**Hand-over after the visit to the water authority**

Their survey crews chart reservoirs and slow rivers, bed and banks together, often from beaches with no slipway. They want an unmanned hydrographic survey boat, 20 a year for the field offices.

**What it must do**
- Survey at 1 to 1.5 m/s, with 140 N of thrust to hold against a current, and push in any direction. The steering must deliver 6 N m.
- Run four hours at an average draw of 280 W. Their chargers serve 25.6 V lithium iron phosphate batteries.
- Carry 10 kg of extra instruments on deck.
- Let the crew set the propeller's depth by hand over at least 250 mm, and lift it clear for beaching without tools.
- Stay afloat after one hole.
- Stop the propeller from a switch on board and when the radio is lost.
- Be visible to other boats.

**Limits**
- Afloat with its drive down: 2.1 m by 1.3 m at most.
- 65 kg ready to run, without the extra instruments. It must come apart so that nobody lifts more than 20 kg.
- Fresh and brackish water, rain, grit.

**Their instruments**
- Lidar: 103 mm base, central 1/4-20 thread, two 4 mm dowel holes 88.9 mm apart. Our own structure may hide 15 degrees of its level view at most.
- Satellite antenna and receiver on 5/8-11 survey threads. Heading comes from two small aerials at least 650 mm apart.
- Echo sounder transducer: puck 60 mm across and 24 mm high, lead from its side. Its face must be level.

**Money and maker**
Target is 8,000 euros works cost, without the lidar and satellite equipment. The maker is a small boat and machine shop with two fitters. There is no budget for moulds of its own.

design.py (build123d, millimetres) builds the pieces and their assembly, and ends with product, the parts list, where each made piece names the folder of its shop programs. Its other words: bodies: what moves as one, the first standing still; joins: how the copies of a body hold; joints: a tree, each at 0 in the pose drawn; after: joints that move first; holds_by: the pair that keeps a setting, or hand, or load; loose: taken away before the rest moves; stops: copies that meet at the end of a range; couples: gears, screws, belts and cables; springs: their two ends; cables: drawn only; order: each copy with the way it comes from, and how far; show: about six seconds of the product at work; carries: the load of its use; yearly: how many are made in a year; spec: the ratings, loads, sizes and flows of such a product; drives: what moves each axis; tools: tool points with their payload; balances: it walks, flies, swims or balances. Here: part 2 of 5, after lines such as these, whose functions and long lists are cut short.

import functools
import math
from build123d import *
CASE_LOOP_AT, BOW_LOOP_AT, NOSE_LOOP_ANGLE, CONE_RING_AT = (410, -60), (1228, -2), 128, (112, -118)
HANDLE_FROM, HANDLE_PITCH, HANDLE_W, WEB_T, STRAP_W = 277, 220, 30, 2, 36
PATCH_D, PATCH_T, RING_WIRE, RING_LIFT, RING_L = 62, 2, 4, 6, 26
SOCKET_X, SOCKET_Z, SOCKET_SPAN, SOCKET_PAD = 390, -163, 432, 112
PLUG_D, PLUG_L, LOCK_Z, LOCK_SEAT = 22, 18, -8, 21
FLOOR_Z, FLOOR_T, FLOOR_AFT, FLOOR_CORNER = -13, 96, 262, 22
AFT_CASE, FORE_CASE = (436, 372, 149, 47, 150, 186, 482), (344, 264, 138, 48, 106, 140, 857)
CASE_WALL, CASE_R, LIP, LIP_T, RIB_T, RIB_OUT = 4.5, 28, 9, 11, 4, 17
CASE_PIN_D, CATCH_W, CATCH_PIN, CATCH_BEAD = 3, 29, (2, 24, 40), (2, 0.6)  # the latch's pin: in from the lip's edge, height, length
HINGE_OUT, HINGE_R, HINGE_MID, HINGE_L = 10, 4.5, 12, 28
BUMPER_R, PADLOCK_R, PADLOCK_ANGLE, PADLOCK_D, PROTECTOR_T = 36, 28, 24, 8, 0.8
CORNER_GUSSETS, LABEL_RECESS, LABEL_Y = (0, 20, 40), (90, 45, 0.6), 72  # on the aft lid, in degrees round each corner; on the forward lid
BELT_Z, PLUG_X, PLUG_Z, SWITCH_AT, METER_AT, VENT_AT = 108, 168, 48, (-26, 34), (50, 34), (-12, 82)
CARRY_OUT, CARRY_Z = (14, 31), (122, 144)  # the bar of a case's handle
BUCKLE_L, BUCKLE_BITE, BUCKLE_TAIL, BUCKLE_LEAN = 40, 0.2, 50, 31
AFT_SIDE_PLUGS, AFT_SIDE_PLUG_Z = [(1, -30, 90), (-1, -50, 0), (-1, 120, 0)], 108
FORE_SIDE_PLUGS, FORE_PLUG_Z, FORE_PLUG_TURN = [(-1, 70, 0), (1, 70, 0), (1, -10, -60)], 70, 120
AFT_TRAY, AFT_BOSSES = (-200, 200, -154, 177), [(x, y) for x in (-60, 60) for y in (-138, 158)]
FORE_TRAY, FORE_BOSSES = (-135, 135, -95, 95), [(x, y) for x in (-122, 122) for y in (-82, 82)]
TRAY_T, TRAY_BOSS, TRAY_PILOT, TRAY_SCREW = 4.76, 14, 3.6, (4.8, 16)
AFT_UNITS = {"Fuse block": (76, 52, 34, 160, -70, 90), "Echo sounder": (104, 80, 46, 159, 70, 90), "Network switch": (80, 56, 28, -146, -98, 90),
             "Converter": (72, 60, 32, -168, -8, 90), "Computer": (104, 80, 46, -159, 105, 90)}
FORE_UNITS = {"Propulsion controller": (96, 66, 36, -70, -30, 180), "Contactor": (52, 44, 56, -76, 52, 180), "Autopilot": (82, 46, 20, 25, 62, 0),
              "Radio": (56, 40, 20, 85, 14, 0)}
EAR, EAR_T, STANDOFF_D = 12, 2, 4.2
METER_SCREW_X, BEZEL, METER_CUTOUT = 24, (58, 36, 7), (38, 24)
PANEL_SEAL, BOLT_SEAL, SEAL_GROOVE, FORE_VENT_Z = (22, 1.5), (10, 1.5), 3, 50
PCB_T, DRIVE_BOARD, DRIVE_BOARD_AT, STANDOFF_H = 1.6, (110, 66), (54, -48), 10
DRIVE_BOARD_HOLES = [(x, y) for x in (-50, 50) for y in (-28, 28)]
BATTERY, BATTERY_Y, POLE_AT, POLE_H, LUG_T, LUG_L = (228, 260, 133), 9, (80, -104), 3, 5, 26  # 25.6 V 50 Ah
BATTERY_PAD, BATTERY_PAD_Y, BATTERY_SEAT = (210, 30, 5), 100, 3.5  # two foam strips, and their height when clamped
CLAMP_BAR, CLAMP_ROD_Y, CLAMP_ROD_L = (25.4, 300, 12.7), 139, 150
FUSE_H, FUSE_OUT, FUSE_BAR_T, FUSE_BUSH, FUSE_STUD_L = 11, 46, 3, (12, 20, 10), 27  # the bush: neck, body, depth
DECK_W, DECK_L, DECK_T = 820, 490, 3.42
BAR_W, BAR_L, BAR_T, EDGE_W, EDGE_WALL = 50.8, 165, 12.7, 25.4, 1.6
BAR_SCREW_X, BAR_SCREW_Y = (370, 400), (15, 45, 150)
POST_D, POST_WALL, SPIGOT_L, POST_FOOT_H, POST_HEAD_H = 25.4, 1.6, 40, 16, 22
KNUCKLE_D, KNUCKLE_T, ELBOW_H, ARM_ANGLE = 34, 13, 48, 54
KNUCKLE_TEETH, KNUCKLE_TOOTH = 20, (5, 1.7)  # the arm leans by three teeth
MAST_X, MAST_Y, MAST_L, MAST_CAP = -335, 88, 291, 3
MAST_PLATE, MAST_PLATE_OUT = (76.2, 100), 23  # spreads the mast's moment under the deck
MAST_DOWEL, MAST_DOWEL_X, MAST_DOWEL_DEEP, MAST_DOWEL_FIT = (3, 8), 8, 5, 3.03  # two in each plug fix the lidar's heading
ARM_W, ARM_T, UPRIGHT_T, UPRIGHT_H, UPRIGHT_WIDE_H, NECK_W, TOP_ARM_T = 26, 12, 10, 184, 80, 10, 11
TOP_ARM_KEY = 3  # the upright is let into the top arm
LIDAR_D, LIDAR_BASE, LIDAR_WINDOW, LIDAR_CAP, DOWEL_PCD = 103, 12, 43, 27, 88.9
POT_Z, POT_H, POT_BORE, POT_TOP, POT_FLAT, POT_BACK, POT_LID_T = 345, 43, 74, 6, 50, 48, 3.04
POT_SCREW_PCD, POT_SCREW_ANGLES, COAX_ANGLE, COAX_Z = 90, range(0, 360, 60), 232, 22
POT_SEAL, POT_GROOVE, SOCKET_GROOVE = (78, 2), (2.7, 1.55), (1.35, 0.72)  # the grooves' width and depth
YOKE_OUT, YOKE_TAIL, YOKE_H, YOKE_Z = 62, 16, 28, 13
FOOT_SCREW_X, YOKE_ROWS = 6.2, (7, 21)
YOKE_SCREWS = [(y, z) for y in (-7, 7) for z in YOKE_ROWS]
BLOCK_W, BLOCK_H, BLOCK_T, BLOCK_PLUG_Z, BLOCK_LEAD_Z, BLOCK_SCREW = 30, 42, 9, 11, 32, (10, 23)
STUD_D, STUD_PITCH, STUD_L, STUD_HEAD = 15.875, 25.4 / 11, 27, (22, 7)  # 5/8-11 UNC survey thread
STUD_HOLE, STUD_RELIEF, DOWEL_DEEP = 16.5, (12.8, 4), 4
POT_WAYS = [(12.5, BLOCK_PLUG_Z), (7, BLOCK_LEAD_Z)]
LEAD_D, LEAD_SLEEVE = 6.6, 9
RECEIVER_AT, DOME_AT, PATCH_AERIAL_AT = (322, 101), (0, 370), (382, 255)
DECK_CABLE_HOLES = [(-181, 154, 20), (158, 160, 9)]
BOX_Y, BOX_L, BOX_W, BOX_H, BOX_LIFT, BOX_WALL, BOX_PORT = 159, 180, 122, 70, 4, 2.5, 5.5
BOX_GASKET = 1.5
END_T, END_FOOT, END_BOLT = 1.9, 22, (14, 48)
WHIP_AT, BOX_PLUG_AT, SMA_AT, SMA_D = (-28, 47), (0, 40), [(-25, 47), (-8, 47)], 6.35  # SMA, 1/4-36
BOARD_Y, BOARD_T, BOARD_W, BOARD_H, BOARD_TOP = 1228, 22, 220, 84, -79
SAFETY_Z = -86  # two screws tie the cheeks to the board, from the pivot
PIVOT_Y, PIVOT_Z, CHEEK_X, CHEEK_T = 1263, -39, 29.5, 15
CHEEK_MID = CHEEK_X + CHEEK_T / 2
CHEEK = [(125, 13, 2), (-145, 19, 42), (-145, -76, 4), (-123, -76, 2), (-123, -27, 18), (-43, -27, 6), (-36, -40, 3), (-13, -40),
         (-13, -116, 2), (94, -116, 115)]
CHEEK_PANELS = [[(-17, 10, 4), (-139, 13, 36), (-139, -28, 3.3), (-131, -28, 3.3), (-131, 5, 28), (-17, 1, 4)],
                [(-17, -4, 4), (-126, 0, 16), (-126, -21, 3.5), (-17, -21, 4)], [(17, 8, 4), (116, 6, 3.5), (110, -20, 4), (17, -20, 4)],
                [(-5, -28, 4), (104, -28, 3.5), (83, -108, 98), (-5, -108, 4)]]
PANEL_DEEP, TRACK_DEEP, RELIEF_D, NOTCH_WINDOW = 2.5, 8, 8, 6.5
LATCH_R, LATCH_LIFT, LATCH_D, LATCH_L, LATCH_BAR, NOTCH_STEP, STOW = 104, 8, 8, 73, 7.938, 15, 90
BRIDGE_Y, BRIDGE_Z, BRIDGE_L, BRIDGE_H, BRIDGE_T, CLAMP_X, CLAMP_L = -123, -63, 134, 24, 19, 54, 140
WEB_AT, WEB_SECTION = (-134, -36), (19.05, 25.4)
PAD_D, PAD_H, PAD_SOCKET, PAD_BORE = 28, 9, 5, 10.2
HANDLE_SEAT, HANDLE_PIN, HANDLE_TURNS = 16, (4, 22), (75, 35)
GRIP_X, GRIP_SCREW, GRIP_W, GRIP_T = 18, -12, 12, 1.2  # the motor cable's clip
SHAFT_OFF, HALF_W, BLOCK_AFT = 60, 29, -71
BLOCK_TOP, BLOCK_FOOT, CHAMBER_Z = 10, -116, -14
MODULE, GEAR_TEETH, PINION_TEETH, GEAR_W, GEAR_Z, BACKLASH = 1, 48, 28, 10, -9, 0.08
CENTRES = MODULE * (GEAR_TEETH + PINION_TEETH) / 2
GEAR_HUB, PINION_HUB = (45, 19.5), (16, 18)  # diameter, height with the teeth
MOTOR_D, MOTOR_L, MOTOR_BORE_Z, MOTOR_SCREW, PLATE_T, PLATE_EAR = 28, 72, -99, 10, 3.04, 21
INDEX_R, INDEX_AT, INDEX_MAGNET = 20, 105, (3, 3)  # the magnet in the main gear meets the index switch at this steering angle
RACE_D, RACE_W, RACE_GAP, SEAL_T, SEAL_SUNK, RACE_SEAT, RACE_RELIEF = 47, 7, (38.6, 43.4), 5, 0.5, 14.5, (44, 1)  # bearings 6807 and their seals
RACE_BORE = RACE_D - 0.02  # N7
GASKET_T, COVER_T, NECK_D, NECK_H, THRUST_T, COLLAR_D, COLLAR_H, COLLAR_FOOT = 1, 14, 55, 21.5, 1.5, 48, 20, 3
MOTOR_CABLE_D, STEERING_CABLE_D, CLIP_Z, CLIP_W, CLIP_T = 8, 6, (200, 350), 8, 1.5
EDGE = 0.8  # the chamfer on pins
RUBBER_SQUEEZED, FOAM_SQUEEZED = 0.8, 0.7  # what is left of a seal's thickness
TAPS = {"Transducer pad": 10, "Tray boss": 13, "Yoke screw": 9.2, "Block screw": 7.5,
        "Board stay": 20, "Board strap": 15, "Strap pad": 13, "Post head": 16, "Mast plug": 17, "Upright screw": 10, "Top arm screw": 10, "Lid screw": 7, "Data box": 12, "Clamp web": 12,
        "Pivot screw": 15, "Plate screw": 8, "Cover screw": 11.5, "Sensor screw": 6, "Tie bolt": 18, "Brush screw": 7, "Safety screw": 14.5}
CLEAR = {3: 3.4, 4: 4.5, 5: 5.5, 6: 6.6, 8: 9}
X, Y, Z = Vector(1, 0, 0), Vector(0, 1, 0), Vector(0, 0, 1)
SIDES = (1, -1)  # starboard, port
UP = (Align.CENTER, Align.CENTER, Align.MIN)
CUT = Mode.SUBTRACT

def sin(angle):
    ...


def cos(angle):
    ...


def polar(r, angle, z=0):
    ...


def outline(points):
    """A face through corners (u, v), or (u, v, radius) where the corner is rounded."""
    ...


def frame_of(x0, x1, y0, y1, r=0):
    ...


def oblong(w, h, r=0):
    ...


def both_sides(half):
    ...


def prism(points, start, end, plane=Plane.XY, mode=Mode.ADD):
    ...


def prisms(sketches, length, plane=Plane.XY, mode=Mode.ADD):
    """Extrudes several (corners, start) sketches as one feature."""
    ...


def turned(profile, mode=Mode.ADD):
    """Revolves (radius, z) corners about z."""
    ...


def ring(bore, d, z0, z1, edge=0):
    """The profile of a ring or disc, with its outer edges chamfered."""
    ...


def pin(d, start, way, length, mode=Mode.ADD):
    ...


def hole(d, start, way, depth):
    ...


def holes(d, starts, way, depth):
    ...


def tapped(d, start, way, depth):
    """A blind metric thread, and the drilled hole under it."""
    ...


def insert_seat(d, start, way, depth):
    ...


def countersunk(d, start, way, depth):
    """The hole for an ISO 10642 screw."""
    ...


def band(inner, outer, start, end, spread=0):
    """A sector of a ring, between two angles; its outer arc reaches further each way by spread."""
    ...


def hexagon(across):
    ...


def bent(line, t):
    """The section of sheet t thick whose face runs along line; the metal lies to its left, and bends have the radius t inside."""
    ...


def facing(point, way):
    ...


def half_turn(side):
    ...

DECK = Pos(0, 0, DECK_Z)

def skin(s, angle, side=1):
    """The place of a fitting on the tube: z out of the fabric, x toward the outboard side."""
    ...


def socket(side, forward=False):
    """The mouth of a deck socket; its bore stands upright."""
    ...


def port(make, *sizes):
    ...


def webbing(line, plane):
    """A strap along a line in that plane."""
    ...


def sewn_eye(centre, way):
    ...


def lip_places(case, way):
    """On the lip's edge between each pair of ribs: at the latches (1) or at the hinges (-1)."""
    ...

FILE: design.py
def padlocks(case):
    x, y = (v / 2 + RIB_OUT - BUMPER_R for v in case[:2])
    return [Pos(side * x, -y) * Rot(0, 0, side * PADLOCK_ANGLE - 90) * Pos(PADLOCK_R, 0) for side in SIDES]


def case_half(case, z0, z1, edge):
    """A case half with its lip, corner bumpers and hinge knuckles, open at z0 and closed at z1. Gives the room inside."""
    w, d = case[:2]
    way = 1 if z1 > z0 else -1

    def tub(inset):
        solid = Solid.extrude(Pos(0, 0, z0) * outline(oblong(w - 2 * inset, d - 2 * inset, CASE_R - inset)), Z * (z1 - z0 - way * inset))
        return solid.fillet(edge - inset, solid.faces().sort_by(Axis.Z)[-1 if way > 0 else 0].edges())

    add(tub(0))
    quarter = [(case[5], d / 2 + LIP), (case[5], d / 2 + RIB_OUT), (w / 2 + RIB_OUT, d / 2 + RIB_OUT, BUMPER_R), (w / 2 + RIB_OUT, d / 2 - 58, 5), (w / 2 + LIP, d / 2 - 64)]
    prism(both_sides(quarter + [(p[0], -p[1], *p[2:]) for p in quarter[::-1]]), *sorted((z0, z0 + way * LIP_T)))
    holes(PADLOCK_D, [place.position + Z * z0 for place in padlocks(case)], Z * way, LIP_T)
    eye = [(1, 0), (HINGE_R - HINGE_OUT, 0), (HINGE_R - HINGE_OUT, -HINGE_R, HINGE_R - 0.1), (-HINGE_R - HINGE_OUT, -HINGE_R, HINGE_R - 0.1),
           (-HINGE_R - HINGE_OUT, HINGE_R, 4), (1, LIP_T)]
    for place in lip_places(case, -1):
        across = Plane(Pos(0, 0, z0) * place * Plane.YZ.location)
        knuckles = [(-HINGE_MID / 2, HINGE_MID / 2)] if way > 0 else [sorted((side * (HINGE_MID / 2 + 0.3), side * HINGE_L / 2)) for side in SIDES]
        for ends in knuckles:
            prism([(p[0], way * p[1], *p[2:]) for p in eye], *ends, across)
        hole(CASE_PIN_D + 0.1 * (way > 0), across.from_local_coords((-HINGE_OUT, 0, -HINGE_L / 2)), across.z_dir, HINGE_L)
    return tub(CASE_WALL)


def case_ribs(case, profile):
    prisms([(both_sides(profile), side * x - RIB_T / 2) for x in case[4:6] for side in SIDES], RIB_T, Plane.YZ)


def case_shell(case, bosses):
    w, d, h = case[:3]
    reach, face = round(w * 0.27), -d / 2
    room = case_half(case, h, 0, 12)
    case_ribs(case, [(d / 2 + 4, 0, 3), (d / 2 + 9, h - 50), (d / 2 + RIB_OUT, h - 20), (d / 2 + RIB_OUT, h)])
    lug = [(face + 2, BELT_Z - 34), (face - 27, BELT_Z - 26, 8), (face - 27, BELT_Z + 2), (face + 2, BELT_Z + 2)]
    prisms([(lug, side * (reach - 5 - k * 14) - 4) for side in SIDES for k in range(4)], 8, Plane.YZ)
    grip = [(reach - 52, CARRY_Z[0], 6), (reach - 52, BELT_Z - 4), (reach, BELT_Z - 4), (reach, CARRY_Z[0], 6), (reach - 52, CARRY_Z[1], 14)]
    prism(both_sides(grip), *(out - face for out in CARRY_OUT), Plane.XZ)
    for place in lip_places(case, 1):  # the beads that the latches hook behind
        prism(frame_of(-CATCH_W / 2, CATCH_W / 2, 0, CATCH_BEAD[0]), h - LIP_T - CATCH_BEAD[1], h - LIP_T, Plane(place))
    add(room, mode=CUT)
    with Locations(*((x, y, CASE_WALL) for x, y in bosses)):
        Cylinder(TRAY_BOSS / 2, TRAY_BOSS, align=UP)
    holes(TRAY_PILOT, [(x, y, CASE_WALL + TRAY_BOSS) for x, y in bosses], -Z, TAPS["Tray boss"])
    with BuildSketch(Plane.XY.offset(h), mode=Mode.PRIVATE) as groove:  # for the lid's seal
        RectangleRounded(w + 10, d + 10, CASE_R + 5)
        RectangleRounded(w - 2, d - 2, CASE_R - 1, mode=CUT)
    extrude(groove.sketch, amount=-SEAL_GROOVE, mode=CUT)


def case_lid(case):
    w, d, _, h = case[:4]
    gusset = lambda half: both_sides([(half + LIP - 1, LIP_T), (half - 1, LIP_T + 10)])
    room = case_half(case, 0, h, 22)
    case_ribs(case, [(d / 2 + RIB_OUT, 0), (d / 2 + RIB_OUT, 20, 6), (d / 2 - 12, h + 2, 12)])
    prisms([(frame_of(side * case[4], side * case[5], 45 - d / 2, d / 2 - 45), h - 1) for side in SIDES], 2)
    prisms([(gusset(w / 2), k * d / 5 - 2) for k in (-1, 0, 1)], 4, Plane.XZ)
    prisms([(gusset(d / 2), k * w / 5 - 2) for k in (-1, 0, 1)], 4, Plane.YZ)
    holes(CASE_PIN_D, [(place * Pos(-CATCH_PIN[2] / 2, *CATCH_PIN[:2])).position for place in lip_places(case, 1)], X, CATCH_PIN[2])
    return room


def stern_wall(x, z):
    return Vector(x, -AFT_CASE[1] / 2, z)


def end_plug(case, x, z, turn):
    """The place of a sealed plug: z out of the wall, and its cable leaves toward -y."""
    return Plane((x, -case[1] / 2, z), x_dir=X, z_dir=-Y).location * Rot(0, 0, turn)


def side_plug(case, z, side, y, turn):
    return Plane((side * case[0] / 2, y, z), x_dir=Z * side, z_dir=X * side).location * Rot(0, 0, -side * turn)


def unit_place(name):
    """On its tray's top face."""
    *_, x, y, turn = UNITS[name]
    return Pos(x, y, TRAY_T) * Rot(0, 0, turn)


def unit_screws(units):
    return [(unit_place(name) * Pos(side * (length + EAR) / 2, 0)).position for name, (length, *_) in units.items() for side in SIDES]


UNITS = AFT_UNITS | FORE_UNITS
AFT_PLUGS = [*(end_plug(AFT_CASE, side * PLUG_X, PLUG_Z, 20 * side) for side in SIDES), *(side_plug(AFT_CASE, AFT_SIDE_PLUG_Z, *plug) for plug in AFT_SIDE_PLUGS)]
FORE_PLUGS = [*(side_plug(FORE_CASE, FORE_PLUG_Z, *plug) for plug in FORE_SIDE_PLUGS),
              *(end_plug(FORE_CASE, -side * sum(FORE_CASE[4:6]) / 2, FORE_PLUG_Z, side * FORE_PLUG_TURN) for side in SIDES)]
FORE_VENT = end_plug(FORE_CASE, 0, FORE_VENT_Z, 0)
STANDOFFS = [(DRIVE_BOARD_AT[0] + x, DRIVE_BOARD_AT[1] + y) for x, y in DRIVE_BOARD_HOLES]
CLAMP_RODS = [(0, BATTERY_Y + way * CLAMP_ROD_Y) for way in SIDES]


def make_battery_case():
    d = AFT_CASE[1] / 2
    with BuildPart() as part:
        case_shell(AFT_CASE, AFT_BOSSES)
        prism(frame_of(-130, 130, -d - 9, -d - 3), BELT_Z - 20, BELT_Z + 20, mode=CUT)  # the belt's way behind the handle
        with Locations(*AFT_PLUGS, facing(stern_wall(*SWITCH_AT), Y)):
            Cylinder(10.2, 2 * CASE_WALL, mode=CUT)
        hole(12.4, stern_wall(*VENT_AT), Y, CASE_WALL)
        prism(oblong(*METER_CUTOUT), -CASE_WALL, 0, Plane(stern_wall(*METER_AT), x_dir=X, z_dir=-Y), CUT)
        holes(CLEAR[3], [stern_wall(METER_AT[0] + side * METER_SCREW_X, METER_AT[1]) for side in SIDES], Y, CASE_WALL)
    return part.part


def make_electronics_case():
    with BuildPart() as part:
        case_shell(FORE_CASE, FORE_BOSSES)
        with Locations(*FORE_PLUGS):
            Cylinder(10.2, 2 * CASE_WALL, mode=CUT)
        hole(12.4, FORE_VENT.position, Y, CASE_WALL)
    return part.part


def make_battery_lid():
    w, d, _, h, *ribs, _ = AFT_CASE
    hinge_rib = [(d / 2 - 12, LIP_T / 2), (d / 2 + RIB_OUT, LIP_T / 2), (d / 2 + RIB_OUT, 20, 6), (d / 2 - 12, h - 3)]
    gusset = Plane.XZ.offset(-RIB_T / 2) * outline([(CASE_R - 1, LIP_T), (CASE_R + LIP, LIP_T), (CASE_R - 1, LIP_T + 8)])
    corners = [Pos(side * (w / 2 - CASE_R), way * (d / 2 - CASE_R)) * half_turn(side) * Rot(0, 0, side * way * a) for side in SIDES for way in SIDES for a in CORNER_GUSSETS]
    with BuildPart() as part:
        room = case_lid(AFT_CASE)
        prisms([(hinge_rib, (side * sum(ribs) - RIB_T) / 2) for side in SIDES], RIB_T, Plane.YZ)
        with Locations(*corners):
            add(Solid.extrude(gusset, Y * -RIB_T))
        add(room, mode=CUT)
    return part.part


def make_electronics_lid():
    h, (length, width, depth) = FORE_CASE[3], LABEL_RECESS
    with BuildPart() as part:
        add(case_lid(FORE_CASE), mode=CUT)
        prism(oblong(length, width, 3), h - depth, h, Plane(Y * LABEL_Y), CUT)
    return part.part


def lid_seal(case):
    (w, d), top = case[:2], SEAL_GROOVE / FOAM_SQUEEZED - SEAL_GROOVE
    with BuildPart() as part:
        prism(oblong(w + 10.2, d + 10.2, CASE_R + 5), -SEAL_GROOVE, top)
        prism(oblong(w - 2, d - 2, CASE_R - 1), -SEAL_GROOVE, top, mode=CUT)
    return part.part


def make_case_latch():
    """It swings on a pin in the lid; its ramp draws the lid down, and its barb drops behind the shell's bead. Origin on the lip's edge, at the parting."""
    (y, z, _), (bead, barb), under = CATCH_PIN, CATCH_BEAD, -LIP_T
    hook = [(-3, under - 5), (7, under - 5, 1), (7, under - 3), (bead + 1.5, under), (bead + 0.4, under), (bead + 0.1, under - barb - 0.1), (-0.3, under - barb - 0.1)]
    eye = [(-0.3, LIP_T + 2), (y + 5, z - 5, 3), (y + 5, z + 5, 4.5), (y - 4, z + 5, 5)]
    with BuildPart() as part:
        prism([*hook, *eye, (-8, z - 6, 8), (-8, under - 3), (-10, under - 10, 1), (-6, under - 10, 1)], -CATCH_W / 2, CATCH_W / 2, Plane.YZ)
        prism(frame_of(3 - CATCH_W / 2, CATCH_W / 2 - 3, under, LIP_T + 3, 2), 6.5, 9, Plane.XZ, CUT)
        hole(CASE_PIN_D + 0.1, (-CATCH_W / 2, y, z), X, CATCH_W)
    return part.part


def make_padlock_protector():  # origin on the padlock's hole, on the lip's outer face
    sector = lambda inner: Pos(-PADLOCK_R, 0, 0) * band(inner, BUMPER_R + PROTECTOR_T, 3 - PADLOCK_ANGLE, PADLOCK_ANGLE - 3)
    with BuildPart() as part:
        extrude(sector(PADLOCK_R - 6), amount=PROTECTOR_T, dir=Z)
        extrude(sector(BUMPER_R), amount=LIP_T - 1, dir=-Z)
        pin(PADLOCK_D, (0, 0, 0), -Z, LIP_T - 1)
        hole(PADLOCK_D - 2 * PROTECTOR_T, Z * PROTECTOR_T, -Z, LIP_T)
    return part.part


def seal_groove():
    """The groove under a flange, for its O-ring"""
    bore, cord = PANEL_SEAL
    return [(bore / 2 - 0.3, 0), (bore / 2 - 0.3, 0.8 * cord), (bore / 2 + cord + 0.3, 0.8 * cord), (bore / 2 + cord + 0.3, 0)]


def make_case_plug():
    """A sealed M20 bulkhead connector with its 45 degree cable plug."""
    with BuildPart() as part:
        turned([(0, -16), (10, -16), (10, 0), *seal_groove(), (13.5, 0), (13.5, 12, 2), (11, 13), (11, 19, 6), (0, 19)])
        revolve(Plane((0, 0, 12), x_dir=X, z_dir=(0, 1, 1)) * outline([(0, 0), (10.5, 0), (10.5, -20, 2), (7.5, -22), (6.5, -32), (0, -32)]), Axis((0, 0, 12), (0, -1, 1)))
    return part.part


def make_main_switch():
    with BuildPart() as part:
        turned([(0, -30), (10, -30), (10, 0), *seal_groove(), (19, 0), (19, 5, 2), (0, 5)])
    return part.part


def make_switch_knob():
    with BuildPart() as part:
        turned([(0, 0), (14, 0), (13, 7, 2), (0, 7)])
        prism(oblong(26, 7, 3), 7, 14)
    return part.part


def make_voltmeter():
    with BuildPart() as part:
        prism(oblong(*BEZEL), 0, 4)
        prism(oblong(METER_CUTOUT[0] - 1, METER_CUTOUT[1] - 1), -20, 0)
        prism(oblong(28, 15, 1), 3, 4, mode=CUT)
        for side in SIDES:
            hole(3.2, X * side * METER_SCREW_X, Z, 4)
    return part.part


def make_voltmeter_gasket():
    with BuildPart() as part:
        prism(oblong(*BEZEL), 0, GASKET_T)
        prism(oblong(*METER_CUTOUT, 0.5), 0, GASKET_T, mode=CUT)
        holes(2.8, [X * side * METER_SCREW_X for side in SIDES], Z, GASKET_T)  # they grip the screws
    return part.part


def make_voltmeter_window():
    with BuildPart() as part:
        prism(oblong(27.8, 14.8, 1), 3, 4)
    return part.part


def make_case_vent():
    with BuildPart() as part:
        turned([(0, -12), (6, -12), (6, 0), *seal_groove(), (14, 0), (14, 4.8, 2), (0, 4.8)])
    return part.part


def case_loop(side):
    return skin(*CASE_LOOP_AT, side) * half_turn(-side)


def buckle_on(patch, lean):
    """A cam buckle's place: origin on the bar that its patch holds, x along the strap."""
    return patch * Pos(0, 0, RING_LIFT) * Rot(0, -lean, 0)


BELT_BUCKLE = buckle_on(case_loop(-1) * Rot(0, 0, 90), BUCKLE_LEAN)
FLOOR_PATCH = Pos(0, -FORE_CASE[1] / 2 - CARRY_OUT[1] - WEB_T / 2) * Rot(0, 0, 90)  # from the forward case
STRAP_BUCKLE = buckle_on(FLOOR_PATCH, 90)


def make_cam_buckle():
    half, face = STRAP_W / 2 + 1, WEB_T / 2
    with BuildPart() as part:
        pin(RING_WIRE, Y * -half, Y, 2 * half)
        prisms([([(-3.5, -3.5, 3), (BUCKLE_L, -4, 2), (BUCKLE_L, 7, 4), (-3.5, 3.5, 3)], start) for start in (half, -half - 2.5)], 2.5, Plane.XZ)
        prism(frame_of(22, BUCKLE_L - 3, -3.5, -face, 1), -half, half, Plane.XZ)
        prism([(24, face - BUCKLE_BITE, 2), (BUCKLE_L - 5, face - BUCKLE_BITE, 2), (BUCKLE_L - 5, 6, 2), (16, 4.5, 0.5), (16, 3, 0.5)], -half, half, Plane.XZ)
    return part.part


def buckled_end(buckle):
    """Webbing that passes under a buckle's cam, and whose tail lies back over it."""
    line = [(BUCKLE_L, WEB_T / 2), (14, WEB_T / 2), (14, 8), (14 + BUCKLE_TAIL, 8)]
    prism(bent(line, WEB_T), -STRAP_W / 2, STRAP_W / 2, Plane(buckle * Plane.XZ.location))


def make_case_belt():
    """Runs from a loop on the starboard leg round the stern wall, behind the handle, to a cam buckle on the port leg. Its origin is the case's."""
    w, d = AFT_CASE[0] / 2, AFT_CASE[1] / 2
    line = both_sides([(w + 13, 45 - d), (w + 8, 20 - d), (w - 8, -8 - d), (188, -19 - d), (168, -19.5 - d), (148, -18.5 - d), (135, -11 - d), (120, -6.3 - d), (100, -6 - d), (50, -6 - d)])
    hull = Pos(0, -AFT_CASE[-1], -FLOOR_Z)
    bar, mouth = Plane(hull * case_loop(1) * Pos(0, RING_L, RING_LIFT)), Plane(hull * BELT_BUCKLE * Pos(BUCKLE_L - 1, 0))
    with BuildPart() as part:
        webbing([Vector(*p) for p in line], Plane.XY.offset(BELT_Z))
        for side, end in zip(SIDES, (Plane(bar.origin, x_dir=-bar.x_dir, z_dir=-bar.y_dir), Plane(mouth.origin, x_dir=-mouth.y_dir, z_dir=-mouth.x_dir))):
            start = Plane((side * (w + 12.7), 42 - d, BELT_Z), x_dir=Z, z_dir=Y)
            loft([plane * outline(oblong(STRAP_W - 1, WEB_T - 0.4)) for plane in (start, end)])
        sewn_eye(bar.origin, bar.x_dir)
        buckled_end(hull * BELT_BUCKLE)
    return part.part


def make_case_strap():
    """Is sewn round the forward case's handle, and draws it down to a cam buckle on the floor. Its origin is the case's"""
    (near, far), (low, high) = (-FORE_CASE[1] / 2 - out for out in CARRY_OUT), CARRY_Z
    across = (-STRAP_W / 2, STRAP_W / 2, Plane.YZ)
    with BuildPart() as part:
        prism(frame_of(far - WEB_T, near + WEB_T, low - WEB_T, high + WEB_T, WEB_T), *across)
        prism(frame_of(far - WEB_T, far, RING_LIFT + BUCKLE_L, low), *across)
        prism(frame_of(far, near, low, high), *across, CUT)
        buckled_end(STRAP_BUCKLE)
    return part.part


def tray_plate(edges, bosses, units):
    prism(frame_of(*edges, 10), 0, TRAY_T)
    holes(CLEAR[5], bosses, Z, TRAY_T)
    holes(4, unit_screws(units), -Z, TRAY_T)


def make_battery_tray():  # a frame that keeps the battery in its place
    with BuildPart() as part:
        tray_plate(AFT_TRAY, AFT_BOSSES, AFT_UNITS)
        prism(oblong(BATTERY[0] + 2, BATTERY[1] + 2, 8), 0, TRAY_T, Plane((0, BATTERY_Y, 0)), CUT)
        holes(5, CLAMP_RODS, Z, TRAY_T)
    return part.part


def make_tray():
    with BuildPart() as part:
        tray_plate(FORE_TRAY, FORE_BOSSES, FORE_UNITS)
        holes(STANDOFF_D, STANDOFFS, Z, TRAY_T)
    return part.part


def seal_recess(start, way):  # for an O-ring round a screw
    hole(BOLT_SEAL[0] + 2 * BOLT_SEAL[1], start, way, RUBBER_SQUEEZED * BOLT_SEAL[1])


def boxed_unit(name, fins=0):
    """A bought unit in a housing with two mounting ears and a row of sockets on top"""
    length, width, height = UNITS[name][:3]
    with BuildPart() as part:
        prism(oblong(length, width, 3), 0, height - 6)
        prism(oblong(length + 2 * EAR, 16, 5), 0, EAR_T)
        with Locations((0, 8 - width / 2, height - 6)), GridLocations(length / 3.5, 0, 3, 1):
            Box(length / 4.5, 10, 6, align=UP)
        if fins:
            with Locations((0, 8, height - 6)), GridLocations(length / (fins + 1), 0, fins, 1):
                Box(2, width - 22, 6, align=UP)
        for side in SIDES:
            hole(CLEAR[4], X * side * (length + EAR) / 2, Z, EAR_T)
    return part.part


def make_drive_board():
    with BuildPart() as part:
        prism(oblong(*DRIVE_BOARD, 3), 0, PCB_T)
        for x, y in DRIVE_BOARD_HOLES:
            hole(3.2, (x, y, 0), Z, PCB_T)
    return part.part


def make_battery():
    length, width, height = BATTERY
    with BuildPart() as part:
        prism(oblong(length, width, 8), 0, height)
        for side in SIDES:
            pin(18, (side * POLE_AT[0], POLE_AT[1], height), Z, POLE_H)
            hole(8, (side * POLE_AT[0], POLE_AT[1], height + POLE_H), -Z, 14)  # M8 terminal
    return part.part


def pole_fitting(height, barrel=0):
    with BuildPart() as part:
        prism(oblong(22, 22, 3), 0, height)
        if barrel:
            prism(frame_of(-barrel, 0, -4, 4), 0, height)
        hole(CLEAR[8], (0, 0, 0), Z, height)
    return part.part


def make_fuse_holder_bar():  # origin on the battery's pole; it feeds the fuse's lower contact
    with BuildPart() as part:
        prism(frame_of(-11, FUSE_OUT + 11, -11, 11, 3), 0, FUSE_BAR_T)
        hole(CLEAR[8], (0, 0, 0), Z, FUSE_BAR_T)
        hole(FUSE_BUSH[0], X * FUSE_OUT, Z, FUSE_BAR_T)
    return part.part


def fuse_stud_profile():
    return [(0, -7), (6.5, -7), (6.5, -3), (4, -3)]


def make_fuse_holder_bush():
    """Is moulded round the stud's head, and keeps it from the bar: the fuse is the only way from the pole to the lug"""
    neck, body, depth = FUSE_BUSH
    with BuildPart() as part:
        turned([*fuse_stud_profile(), (4, FUSE_BAR_T), (neck / 2, FUSE_BAR_T), (neck / 2, 0), (body / 2, 0), (body / 2, -depth, 2), (0, -depth)])
    return part.part


def make_fuse_holder_stud():
    top = FUSE_BAR_T + FUSE_STUD_L
    with BuildPart() as part:
        turned([*fuse_stud_profile(), (4, top - EDGE), (4 - EDGE, top), (0, top)])
    return part.part


def make_battery_pad():
    with BuildPart() as part:
        prism(oblong(*BATTERY_PAD[:2], 3), 0, BATTERY_PAD[2])
    return part.part


def make_battery_clamp():
    with BuildPart() as part:
        prism(oblong(*CLAMP_BAR[:2]), 0, CLAMP_BAR[2])
        holes(CLEAR[5], [Y * way * CLAMP_ROD_Y for way in SIDES], Z, CLAMP_BAR[2])
    return part.part


# ---------------------------------------------------------------- deck
BAR_X = DECK_W / 2 - BAR_W / 2
BAR_FOOT = -DECK_T - BAR_T
BAR_Y = (BAR_L / 2, DECK_L - BAR_L / 2)
BAR_SCREWS = [(x - BAR_X, y - BAR_L / 2) for x in BAR_SCREW_X for y in BAR_SCREW_Y]
DECK_SCREWS = [(side * x, y) for side in SIDES for x in BAR_SCREW_X for y in (*BAR_SCREW_Y, *(DECK_L - v for v in BAR_SCREW_Y))]
BOX_BOLTS = [(side * (BOX_L / 2 + END_BOLT[0]), BOX_Y + way * END_BOLT[1]) for side in SIDES for way in SIDES]
MAST_DOWELS = [(side * MAST_DOWEL_X, 0) for side in SIDES]

DECK_HOLES = [*((x, y, CLEAR[5]) for x, y in DECK_SCREWS), *((x, y, CLEAR[4]) for x, y in BOX_BOLTS), *DECK_CABLE_HOLES,
              *((MAST_X + x, MAST_Y + y, MAST_DOWEL_FIT) for x, y in MAST_DOWELS), (MAST_X, MAST_Y, CLEAR[8]), (*RECEIVER_AT, STUD_HOLE), (*DOME_AT, 12.5)]
POST_L = BAR_FOOT - SOCKET_Z - POST_FOOT_H - POST_HEAD_H
SPIGOT_R = POST_D / 2 - POST_WALL - 0.05
ELBOW = socket(1, True).position - DECK.position + Z * ELBOW_H
SHOULDER = Vector(SOCKET_X, BAR_Y[1], ELBOW.Z + (ELBOW.Y - BAR_Y[1]) * cos(ARM_ANGLE) / sin(ARM_ANGLE))
HEAD_DROP = BAR_FOOT - SHOULDER.Z
ARM_L, ARM_SHIFT = math.hypot(ELBOW.Y - SHOULDER.Y, ELBOW.Z - SHOULDER.Z), SHOULDER.X - ELBOW.X
FOOT_ARM_Z = MAST_L + 2 * MAST_CAP
TOP_ARM_Z = FOOT_ARM_Z + ARM_T + UPRIGHT_H - TOP_ARM_KEY
TOP_ARM_GROOVE = (YOKE_OUT - 0.05, YOKE_OUT + UPRIGHT_T + 0.05)
UPRIGHT_Y, ARM_END = YOKE_OUT + UPRIGHT_T / 2, YOKE_OUT + UPRIGHT_T + 3
YOKE_BOLT_Z = [POT_Z + YOKE_Z + z - FOOT_ARM_Z - ARM_T for z in YOKE_ROWS]


def make_deck_plate():
    with BuildPart() as part:
        with BuildSketch():
            add(outline(frame_of(-DECK_W / 2, DECK_W / 2, 0, DECK_L, 4)))
            for x, y, d in DECK_HOLES:
                with Locations((x, y)):
                    Circle(d / 2, mode=CUT)
        extrude(amount=DECK_T)
    return part.part


def side_bar(way):
    """way 1: the corner screws lie toward -y."""
    with BuildPart() as part:
        prism(oblong(BAR_W, BAR_L), -BAR_T, 0)
        for x, y in BAR_SCREWS:
            hole(5, (x, way * y, 0), -Z, BAR_T)
        countersunk(8, X * (SOCKET_X - BAR_X), -Z, BAR_T)
    return part.part


def make_side_bar():
    return side_bar(1)


def make_mirrored_side_bar():
    return side_bar(-1)


def make_edge_bar():
    with BuildPart() as part:
        prism(oblong(EDGE_W, BAR_T), BAR_W - DECK_W / 2, DECK_W / 2 - BAR_W, Plane.YZ)
        prism(oblong(EDGE_W - 2 * EDGE_WALL, BAR_T - 2 * EDGE_WALL), BAR_W - DECK_W / 2, DECK_W / 2 - BAR_W, Plane.YZ, CUT)
    return part.part


def tube_length(d, wall, length):
    with BuildPart() as part:
        turned(ring(d - 2 * wall, d, 0, length))
    return part.part


def make_post_tube():
    return tube_length(POST_D, POST_WALL, POST_L)


def socket_plug():
    return [(0, -PLUG_L), (PLUG_D / 2 - 1, -PLUG_L), (PLUG_D / 2, 1 - PLUG_L), (PLUG_D / 2, 0)]


def spigot(z):
    return [(SPIGOT_R, z), (SPIGOT_R, z + SPIGOT_L - 1), (SPIGOT_R - 1, z + SPIGOT_L), (0, z + SPIGOT_L)]


def make_post_foot():
    with BuildPart() as part:
        turned([*socket_plug(), (16, 0), (16, 6), (POST_D / 2, POST_FOOT_H), *spigot(POST_FOOT_H)])
        hole(5, (-PLUG_D / 2, 0, LOCK_Z), X, PLUG_D)
    return part.part


def make_post_head():  # drawn head down
    with BuildPart() as part:
        turned([(0, 0), (20, 0), (20, 5), (15.5, 8), (15.5, 17), (POST_D / 2, POST_HEAD_H), *spigot(POST_HEAD_H)])
        tapped(8, (0, 0, 0), Z, TAPS["Post head"])
    return part.part


def knuckle(z, x, way, nut, teeth_mode):
    """Half a clamped knuckle: its face lies at x, with a ring of teeth or of gaps, and its disc toward way."""
    hole(KNUCKLE_D + 2, (x, 0, z), X * -way, 20)
    hole(KNUCKLE_D + 2, (x + way * KNUCKLE_T, 0, z), X * way, 20)
    pin(KNUCKLE_D, (x, 0, z), X * way, KNUCKLE_T)
    hole(CLEAR[6], (x, 0, z), X * way, 20)
    length, across = (v + play * (teeth_mode == CUT) for v, play in zip(KNUCKLE_TOOTH, (0.8, 0.2)))
    with Locations(Plane((x, 0, z), x_dir=Z, z_dir=X)), PolarLocations((KNUCKLE_D - KNUCKLE_TOOTH[0]) / 2 - 1.5, KNUCKLE_TEETH):
        Box(length, across, across, rotation=(45, 0, 0), mode=teeth_mode)
    if nut:
        prism(hexagon(10.3), KNUCKLE_T - 7, 20, Plane((x, 0, z), x_dir=Y, z_dir=X * way), CUT)


def make_support_foot():
    with BuildPart() as part:
        turned([*socket_plug(), (17, 0), (17, 9, 2), (13, 12), (13, ELBOW_H), (0, ELBOW_H)])
        knuckle(ELBOW_H, 0, -1, True, Mode.ADD)
        insert_seat(5, (PLUG_D / 2, 0, LOCK_Z), -X, PLUG_D - 5)
    return part.part


def make_support_head():  # drawn flange down
    with BuildPart() as part:
        turned([(0, 0), (22, 0), (22, 7, 2), (15, 11), (13, 20), (13, HEAD_DROP), (0, HEAD_DROP)])
        knuckle(HEAD_DROP, 0, 1, False, Mode.ADD)
        insert_seat(8, (0, 0, 0), Z, 15)
    return part.part


def make_support_arm():
    collar = [(12, 30), (16, 33), (16, 42), (14, 43), (14, 46), (17, 47), (17, 66, 2), (14, 68), (14, 71), (16, 72), (16, 84), (12, 90)]
    with BuildPart() as part:
        turned([(0, 0), (12, 0), *collar, (12, ARM_L), (0, ARM_L)])
        knuckle(0, -ARM_SHIFT / 2, 1, False, CUT)
        knuckle(ARM_L, ARM_SHIFT / 2, -1, True, CUT)
    return part.part


def lobed_knob(d, height, thread, length):
    with BuildPart() as part:
        turned([(0, 0), (thread, 0), (thread, 3), (d / 2, 4), (d / 2, height, 2.5), (0, height)])
        with PolarLocations(d * 0.62, 6):
            Cylinder(d * 0.19, height, align=UP, mode=CUT)
        add(stud(thread, length))
    return part.part


def make_mast():
    return tube_length(POST_D, POST_WALL, MAST_L)


def make_mast_plug():
    with BuildPart() as part:
        turned([(0, 0), (POST_D / 2, 0), (POST_D / 2, MAST_CAP), *spigot(MAST_CAP)])
        tapped(8, (0, 0, 0), Z, TAPS["Mast plug"])
        holes(MAST_DOWEL[0], MAST_DOWELS, Z, MAST_DOWEL_DEEP)
    return part.part


def make_mast_plate():  # origin under the mast
    with BuildPart() as part:
        prism(frame_of(-MAST_PLATE_OUT, MAST_PLATE[0] - MAST_PLATE_OUT, -MAST_PLATE[1] / 2, MAST_PLATE[1] / 2), -BAR_T, 0)
        hole(CLEAR[8], (0, 0, 0), -Z, BAR_T)
    return part.part


def make_foot_arm():
    with BuildPart() as part:
        prism([(-ARM_W / 2, -ARM_W / 2, ARM_W / 2), (ARM_W / 2, -ARM_W / 2, ARM_W / 2),
               (ARM_W / 2, ARM_END, 2), (-ARM_W / 2, ARM_END, 2)], 0, ARM_T)
        countersunk(8, Z * ARM_T, -Z, ARM_T)
        holes(MAST_DOWEL_FIT, MAST_DOWELS, Z, MAST_DOWEL_DEEP - 1)
        for side in SIDES:
            countersunk(5, (side * FOOT_SCREW_X, UPRIGHT_Y, 0), Z, ARM_T)
    return part.part


def make_upright():  # drawn lying, its foot at y = 0
    with BuildPart() as part:
        prism(both_sides([(ARM_W / 2, 0), (ARM_W / 2, UPRIGHT_WIDE_H, 2), (NECK_W / 2, UPRIGHT_WIDE_H + 10, 8), (NECK_W / 2, UPRIGHT_H)]), -UPRIGHT_T, 0)
        for y in YOKE_BOLT_Z:
            countersunk(5, Y * y, -Z, UPRIGHT_T)
        for side in SIDES:
            tapped(5, (side * FOOT_SCREW_X, 0, -UPRIGHT_T / 2), Y, TAPS["Upright screw"])
        tapped(5, (0, UPRIGHT_H, -UPRIGHT_T / 2), -Y, TAPS["Top arm screw"])
    return part.part


def make_top_arm():
    with BuildPart() as part:
        prism(both_sides([(14, -14, 14), (14, 14, 20), (8, 26, 20), (8, ARM_END, 3)]), 0, TOP_ARM_T)
        hole(STUD_HOLE, (0, 0, 0), Z, TOP_ARM_T)
        prism(frame_of(-ARM_W, ARM_W, *TOP_ARM_GROOVE), 0, TOP_ARM_KEY, mode=CUT)
        countersunk(5, (0, UPRIGHT_Y, TOP_ARM_T), -Z, TOP_ARM_T)
    return part.part


def make_yoke():
    inside = LIDAR_D / 2 + 0.5
    with BuildPart() as part:
        prism(both_sides([(POT_FLAT, inside, 36), (POT_FLAT, -YOKE_TAIL, 0.8), (YOKE_OUT, -YOKE_TAIL, 2), (YOKE_OUT, YOKE_OUT, 48)]), 0, YOKE_H)
        for side in SIDES:
            for y, z in YOKE_SCREWS:
                countersunk(4, (side * YOKE_OUT, y, z), X * -side, YOKE_OUT - POT_FLAT)
        for z in YOKE_ROWS:
            hole(5, (0, YOKE_OUT, z), -Y, YOKE_OUT - inside)
    return part.part


def make_sensor_pot():
    """Every thread is blind, but for the aerial's sealed socket."""
    wall = (LIDAR_D - POT_BORE) / 2 + 2
    with BuildPart() as part:
        turned([(POT_BORE / 2, 0), (LIDAR_D / 2, 0), (LIDAR_D / 2, POT_H), (CLEAR[6] / 2, POT_H), (CLEAR[6] / 2, POT_H - POT_TOP), (POT_BORE / 2, POT_H - POT_TOP)])
        for side in SIDES:
            prism(frame_of(side * POT_FLAT, side * 60, -30, 30), 0, POT_H, mode=CUT)
            for y, z in YOKE_SCREWS:
                tapped(4, (side * POT_FLAT, y, YOKE_Z + z), X * -side, TAPS["Yoke screw"])
            tapped(3, (side * BLOCK_SCREW[0], -POT_BACK, BLOCK_SCREW[1]), Y, TAPS["Block screw"])
            hole(4, polar(side * DOWEL_PCD / 2, 45, POT_H), -Z, DOWEL_DEEP)
        prism(frame_of(-30, 30, -60, -POT_BACK), 0, POT_H, mode=CUT)
        for d, z in POT_WAYS:
            hole(d, (0, -POT_BACK, z), Y, wall)
        hole(SMA_D, polar(LIDAR_D / 2, COAX_ANGLE, COAX_Z), -polar(1, COAX_ANGLE), wall)
        for angle in POT_SCREW_ANGLES:
            tapped(3, polar(POT_SCREW_PCD / 2, angle), Z, TAPS["Lid screw"])
        turned(ring(sum(POT_SEAL) - POT_GROOVE[0], sum(POT_SEAL) + POT_GROOVE[0], 0, POT_GROOVE[1]), CUT)
        seal_recess(Z * POT_H, -Z)
    return part.part


def make_pot_lid():  # drawn outside up
    with BuildPart() as part:
        pin(LIDAR_D, (0, 0, 0), Z, POT_LID_T)
        prism(frame_of(-POT_FLAT, POT_FLAT, -POT_BACK, 60), 0, POT_LID_T, mode=Mode.INTERSECT)
        for point in POT_LID_HOLES:
            countersunk(3, (*point, POT_LID_T), -Z, POT_LID_T)
    return part.part


POT_LID_HOLES = [tuple(polar(POT_SCREW_PCD / 2, angle))[:2] for angle in POT_SCREW_ANGLES] + [(-18, 6), (18, 6)]


def make_connector_block():  # drawn lying, outside up
    with BuildPart() as part:
        prism(frame_of(-BLOCK_W / 2, BLOCK_W / 2, 0, BLOCK_H, 3), 0, BLOCK_T)
        hole(12, Y * BLOCK_PLUG_Z, Z, BLOCK_T)
        hole(LEAD_SLEEVE, Y * BLOCK_LEAD_Z, Z, BLOCK_T)
        for side in SIDES:
            countersunk(3, (side * BLOCK_SCREW[0], BLOCK_SCREW[1], BLOCK_T), -Z, BLOCK_T)
    return part.part


def make_block_gasket():
    with BuildPart() as part:
        prism(frame_of(-BLOCK_W / 2, BLOCK_W / 2, 0, BLOCK_H, 3), 0, GASKET_T)
        for d, y in POT_WAYS:
            hole(d, Y * y, Z, GASKET_T)
        holes(CLEAR[3], [(side * BLOCK_SCREW[0], BLOCK_SCREW[1]) for side in SIDES], Z, GASKET_T)
    return part.part


def make_inertial_unit():
    with BuildPart() as part:
        prism(frame_of(-24, 24, -16, 28, 4), 0, 20)
        for point in POT_LID_HOLES[-2:]:
            hole(3, point, Z, 7)
    return part.part


def make_lidar_base():
    with BuildPart() as part:
        turned([(0, 0), (LIDAR_D / 2, 0), (LIDAR_D / 2, LIDAR_BASE, 1), (12, LIDAR_BASE), (12, LIDAR_BASE + 3), (4, LIDAR_BASE + 3), (4, LIDAR_BASE + 30), (0, LIDAR_BASE + 30)])
        hole(6.35, (0, 0, 0), Z, 9)  # 1/4-20 UNC
        for side in SIDES:
            hole(4.1, polar(side * DOWEL_PCD / 2, 45), Z, 5)
    return part.part


def make_lidar_window():
    with BuildPart() as part:
        turned(ring(LIDAR_D - 7, LIDAR_D - 1.5, 0, LIDAR_WINDOW))
    return part.part


def make_lidar_cap():
    with BuildPart() as part:
        turned([(LIDAR_D / 2 - 4, 0), (LIDAR_D / 2, 0), (LIDAR_D / 2, LIDAR_CAP, 1.5), (0, LIDAR_CAP), (0, LIDAR_CAP - 4), (LIDAR_D / 2 - 4, LIDAR_CAP - 4)])
    return part.part


def make_lidar_rotor():
    with BuildPart() as part:
        turned([(4.05, 0), (44, 0), (44, 54), (0, 54), (0, 28), (4.05, 28)])
        prism(frame_of(-50, 50, -50, -32), 6, 44, mode=CUT)
        for side in SIDES:
            pin(24, (side * 14, -32, 25), -Y, 3)
    return part.part


def make_lidar_lead():
    """The lidar's moulded pigtail, which loops down and through the connector block's sleeve into the pot."""
    drop = (POT_H + LIDAR_BASE / 2 - BLOCK_LEAD_Z) / 2
    out = POT_BACK + BLOCK_T + 12
    with BuildPart() as part:
        with BuildLine(Plane.YZ) as path:
            Line((-LIDAR_D / 2, LIDAR_BASE / 2), (-out, LIDAR_BASE / 2))
            ThreePointArc((-out, LIDAR_BASE / 2), (-out - drop, LIDAR_BASE / 2 - drop), (-out, LIDAR_BASE / 2 - 2 * drop))
            Line((-out, LIDAR_BASE / 2 - 2 * drop), (-POT_BORE / 2, LIDAR_BASE / 2 - 2 * drop))
        with BuildSketch(Plane(path.line @ 0, z_dir=Y)):
            Circle(LEAD_D / 2)
        sweep(path=path.line)
    return part.part


def make_antenna_stud():
    (d, h), (neck, relief) = STUD_HEAD, STUD_RELIEF
    with BuildPart() as part:
        turned([(0, -h), (d / 2 - 0.5, -h), (d / 2, 0.5 - h), (d / 2, 0), (neck / 2, 0), (neck / 2, relief), (STUD_D / 2, relief),
                (STUD_D / 2, STUD_L - 1.5), (STUD_D / 2 - 1.5, STUD_L), (0, STUD_L)])
    return part.part


def make_receiver_spacer():
    with BuildPart() as part:
        turned(ring(STUD_HOLE, 25, 0, TOP_ARM_T - DECK_T, 0.5))
    return part.part


def make_gnss_antenna():
    with BuildPart() as part:
        turned([(0, 0), (27, 0, 2), (31, 9, 6), (52, 24, 40), (72, 31, 3), (79, 37, 2), (79, 47, 3), (73, 50), (70, 56, 14), (46, 71, 90), (0, 71)])
        prism([(0, 1), (52, 1, 4), (74, 36), (0, 36)], -16, 16, Plane.XZ.rotated((0, 0, 180)))  # the blister over its amplifier
        pin(9, (-8, 30, 13), Y, 18)
        hole(STUD_D, (0, 0, 0), Z, 18)
    return part.part


def make_receiver_base():
    with BuildPart() as part:
        turned([(0, 0), (20, 0), (24, 4), (46, 6, 8), (60, 26, 20), (62, 40), (0, 40)])
        prism(frame_of(-22, 22, 13, 33, 5), 44, 62, Plane.XZ)
        prism(frame_of(-20, 20, 15, 31, 3.5), 61, 62, Plane.XZ, CUT)
        for x, d in ((0, 11), (-13, 4), (13, 4)):  # its button, between two lamps
            pin(d, (x, -61, 23), -Y, 1.5)
        hole(STUD_D, (0, 0, 0), Z, 18)
    return part.part


def make_receiver_dome():
    with BuildPart() as part:
        turned([(0, 0), (65, 0, 1), (65.5, 13, 3), (54, 26, 30), (34, 37, 30), (0, 37)])
    return part.part


def make_dome_aerial():
    with BuildPart() as part:
        turned([(0, -16), (6, -16), (6, 0), (44, 0), (44, 9, 3), (40, 11), (38, 90, 20), (0, 90)])
    return part.part


def make_patch_aerial():
    with BuildPart() as part:
        prism(oblong(50, 56, 11), 0, 10)
        prism(oblong(45, 51, 9), 10, 17)
        fillet(part.edges().group_by(Axis.Z)[-1], 3)
    return part.part


def grommet(d):
    with BuildPart() as part:
        turned([(d / 2 - 1.5, -DECK_T - 1.5), (d / 2 + 2, -DECK_T - 1.5), (d / 2 + 2, -DECK_T), (d / 2, -DECK_T), (d / 2, 0), (d / 2 + 2, 0), (d / 2 + 2, 1.5), (d / 2 - 1.5, 1.5)])
    return part.part


BOX_PORTS = [(y * (BOX_W / 2 - BOX_PORT), z * (BOX_H / 2 - BOX_PORT)) for y in SIDES for z in SIDES]
CARD_Z, PROFILE_END = -18, BOX_L / 2 - FOAM_SQUEEZED * BOX_GASKET


def box_room():
    """The data box's hollow, with four screw bosses and a slot on each side for the logger."""
    w, h, boss = BOX_W / 2 - BOX_WALL, BOX_H / 2 - BOX_WALL, 2 * BOX_PORT - BOX_WALL - 1
    rails = [p for z in (CARD_Z - 2.2, CARD_Z + PCB_T + 0.2) for p in ((w, z), (w - 3, z, 0.5), (w - 3, z + 2, 0.5), (w, z + 2))]
    return both_sides([(w - boss, -h, 1), (w - boss, boss - h, 3), (w, boss - h, 1), *rails, (w, h - boss, 1), (w - boss, h - boss, 3), (w - boss, h, 1)])


def make_data_box():
    with BuildPart() as part:
        prism(oblong(BOX_W, BOX_H, 4), -PROFILE_END, PROFILE_END, Plane.YZ)
        prism(box_room(), -PROFILE_END, PROFILE_END, Plane.YZ, CUT)
        for y, z in BOX_PORTS:
            hole(3.3, (-BOX_L / 2, y, z), X, BOX_L)
            for side in SIDES:
                hole(4, (side * PROFILE_END, y, z), X * -side, TAPS["Data box"])
    return part.part


def make_box_gasket():
    with BuildPart() as part:
        prism(oblong(BOX_W, BOX_H, 4), 0, BOX_GASKET)
        prism(box_room(), 0, BOX_GASKET, mode=CUT)
        holes(CLEAR[4], BOX_PORTS, Z, BOX_GASKET)
    return part.part


def end_plate(holes):
    """It stands on z = 0 with its inner face at x = 0 and its foot toward +x."""
    top = BOX_LIFT + BOX_H
    with BuildPart() as part:
        prism(bent([(0, top), (0, 0), (END_FOOT, 0)], END_T), -BOX_W / 2, BOX_W / 2, Plane.XZ)
        for way in SIDES:
            hole(CLEAR[4], (END_BOLT[0], way * END_BOLT[1], 0), Z, END_T)
        for y, z, d in holes:
            hole(d, (0, y, z), X, END_T)
    return part.part


END_SCREW_HOLES = [(y, BOX_LIFT + BOX_H / 2 + z, CLEAR[4]) for y, z in BOX_PORTS]
STARBOARD_END_HOLES = END_SCREW_HOLES + [(y, z, 6.5) for y, z in SMA_AT]
PORT_END_HOLES = END_SCREW_HOLES + [(-WHIP_AT[0], WHIP_AT[1], 6.5), (-BOX_PLUG_AT[0], BOX_PLUG_AT[1], 12.2)]


def make_starboard_end_plate():
    return end_plate(STARBOARD_END_HOLES)


def make_port_end_plate():
    return end_plate(PORT_END_HOLES)


def make_logger():
    with BuildPart() as part:
        prism(oblong(BOX_L - 0.4, BOX_W - 2 * BOX_WALL - 0.4), 0, PCB_T)
        prism(frame_of(-30, 20, -25, 25), PCB_T, 8)
        with Locations((-5, 0, 8)), GridLocations(6, 0, 8, 1):
            Box(2, 50, 14, align=UP)
        prism(frame_of(35, 70, -40, 10), PCB_T, 7)
        prism(frame_of(-68, -46, 10, 44), PCB_T, 15)
    return part.part


def socket_groove(d):  # under a small socket's flange, for its O-ring
    return [(d / 2, SOCKET_GROOVE[1]), (d / 2 + SOCKET_GROOVE[0], SOCKET_GROOVE[1]), (d / 2 + SOCKET_GROOVE[0], 0)]


def make_round_plug():
    with BuildPart() as part:
        turned([(0, -9), (6, -9), *socket_groove(12), (8, 0), (8, 3), (6.5, 3), (6.5, 20), (5.5, 21), (4.2, 32), (0, 32)])
    return part.part


def make_sma_plug():
    with BuildPart() as part:
        turned([(0, -7), (SMA_D / 2, -7), *socket_groove(SMA_D), (5.5, 0), (5.5, 2), (3.2, 2), (3.2, 14), (2, 15), (2, 22), (0, 22)])
        prism(hexagon(8), 5, 12)
    return part.part


def make_whip_aerial():  # z out of the end plate, y up
    with BuildPart() as part:
        turned([(0, -7), (SMA_D / 2, -7), *socket_groove(SMA_D), (5.5, 0), (5.5, 20), (4.5, 22), (4.5, 39), (0, 39)])
        revolve(Pos(0, 0, 39) * outline([(0, -7), (6.5, -7, 3), (6.5, 50), (4, 100), (3, 162, 2), (0, 162)]), Axis((0, 0, 39), Y))
    return part.part


# ---------------------------------------------------------------- transom clamp; origins on the stow axis
NOTCHES = range(-STOW, 1, NOTCH_STEP)
NOTCH_WINDOWS = [(0, LATCH_R * cos(a), LATCH_R * sin(a)) for a in NOTCHES]
SEAT_CORNER = (BOARD_Y + BOARD_T - PIVOT_Y, BOARD_TOP - PIVOT_Z)
GRIP_LIFT = MOTOR_CABLE_D / 2 + GRIP_T


def latch_track():
    """The latch pin's way in a cheek, with its notches."""
    width, r = LATCH_D + 0.2, LATCH_R - LATCH_LIFT
    with BuildSketch() as track:
        SlotArc(Edge.make_three_point_arc(*(polar(r, a) for a in (-STOW, -STOW / 2, 0))), width + 0.4)
        with PolarLocations(r + LATCH_LIFT / 2, len(NOTCHES), -STOW, STOW, endpoint=True):
            SlotCenterToCenter(LATCH_LIFT, width)
    return track.sketch


@functools.cache
def make_cheek():
    with BuildPart() as part:
        with BuildSketch(Plane.YZ):
            add(outline(CHEEK))
            with Locations(SEAT_CORNER):
                Circle(RELIEF_D / 2, mode=CUT)
        extrude(amount=CHEEK_T)
        for panel in CHEEK_PANELS:
            prism(panel, CHEEK_T - PANEL_DEEP, CHEEK_T, Plane.YZ, CUT)
        extrude(Plane.YZ * latch_track(), amount=TRACK_DEEP, dir=X, mode=CUT)
        holes(NOTCH_WINDOW, NOTCH_WINDOWS, X, CHEEK_T)
        hole(10, (0, 0, 0), X, CHEEK_T)
        countersunk(5, (CHEEK_T, *WEB_AT), -X, CHEEK_T)
        hole(CLEAR[6], (CHEEK_T / 2, BRIDGE_Y, BRIDGE_Z), -Y, 30)
        tapped(6, (CHEEK_T / 2, SEAT_CORNER[0], SAFETY_Z), Y, TAPS["Safety screw"])
    return part.part


def make_port_cheek():
    return port(make_cheek)


def make_clamp_bridge():  # drawn lying, its aft face up
    with BuildPart() as part:
        with BuildSketch():
            SlotOverall(BRIDGE_L, BRIDGE_H)
        extrude(amount=-BRIDGE_T)
        for side in SIDES:
            hole(10, X * side * CLAMP_X, -Z, BRIDGE_T)
            hole(6, X * side * CHEEK_MID, -Z, BRIDGE_T)
    return part.part


def make_clamp_web():
    with BuildPart() as part:
        prism(oblong(*WEB_SECTION), -CHEEK_X, CHEEK_X, Plane.YZ)
        for side in SIDES:
            tapped(5, X * side * CHEEK_X, X * -side, TAPS["Clamp web"])
        tapped(4, (GRIP_X + GRIP_SCREW, -WEB_SECTION[0] / 2, 0), Y, TAPS["Clamp web"])
    return part.part


def make_cable_grip():  # a P-clip, drawn lying; origin under the cable, which runs along y
    with BuildPart() as part:
        pin(MOTOR_CABLE_D + 2 * GRIP_T, (0, -GRIP_W / 2, GRIP_LIFT), Y, GRIP_W)
        prism(frame_of(GRIP_SCREW - 6, 0, -GRIP_W / 2, GRIP_W / 2), 0, 2 * GRIP_T)
        hole(MOTOR_CABLE_D, (0, -GRIP_W / 2, GRIP_LIFT), Y, GRIP_W)
        hole(CLEAR[4], X * GRIP_SCREW, Z, 2 * GRIP_T)
    return part.part


def make_clamp_screw():
    with BuildPart() as part:
        add(stud(10, CLAMP_L))
        hole(HANDLE_PIN[0], (0, -5, -HANDLE_SEAT / 2), Y, 10)
    return part.part


def make_clamp_pad():
    with BuildPart() as part:
        turned([(0, 0), (PAD_D / 2, 0), (PAD_D / 2, 3), (8, PAD_H - 2), (8, PAD_H), (PAD_BORE / 2, PAD_H), (PAD_BORE / 2, PAD_H - PAD_SOCKET), (0, PAD_H - PAD_SOCKET)])
    return part.part


def make_clamp_handle():
    with BuildPart() as part:
        turned([(0, 0), (11, 0), (11.5, 28, 4), (0, 28)])
        prism(both_sides([(9, 6), (34, 20, 5), (34, 36, 6), (8, 27, 8)]), -4.5, 4.5, Plane.XZ)
        hole(10.2, (0, 0, 0), Z, HANDLE_SEAT + 0.5)
        hole(HANDLE_PIN[0] + 0.3, (0, -12, HANDLE_SEAT / 2), Y, 24)  # the pin is tight in the screw only
    return part.part


def make_pivot_screw():  # ISO 7379, 10 x 16
    with BuildPart() as part:
        turned([(0, -29), (3.4, -29), (4, -28.4), (4, -16), (4.98, -16), (4.98, 0), (8, 0), (8, 6.4), (7.4, 7), (0, 7)])
        prism(hexagon(5), 3, 7, mode=CUT)
    return part.part


# ---------------------------------------------------------------- steering
BLOCK_PLAN = frame_of(-HALF_W, HALF_W, BLOCK_AFT, HALF_W, 6)
COVER_Z = BLOCK_TOP + RUBBER_SQUEEZED * GASKET_T
COLLAR_Z = COVER_Z + NECK_H + THRUST_T
KEY_Z = COLLAR_Z + COLLAR_H / 2
GEAR_SCREW_Z = GEAR_Z + (GEAR_W + GEAR_HUB[1]) / 2
GEAR_KEY_Z = GEAR_Z + GEAR_HUB[1] / 2
INDEX = polar(INDEX_R, -90 - INDEX_AT, GEAR_HUB[1])
MOTOR_AXLE_L = 21


def gear_chamber():
    with BuildSketch() as chamber:
        Circle(MODULE * GEAR_TEETH / 2 + 2)
        with Locations((0, -CENTRES)):
            Circle(MODULE * PINION_TEETH / 2 + 2)
            RectangleRounded(2 * PLATE_EAR + 9, 18, 5)
    return chamber.sketch


def race_seat(mouth, way):
    """The seat of a steering bearing and its seal; the shoulder meets the outer ring only"""
    hole(RACE_BORE, mouth, way, RACE_SEAT)
    hole(RACE_RELIEF[0], mouth, way, RACE_SEAT + RACE_RELIEF[1])
    with Locations(Plane(mouth, z_dir=way)):
        Cone(RACE_BORE / 2 + 0.5, RACE_BORE / 2, 0.5, align=UP, mode=CUT)
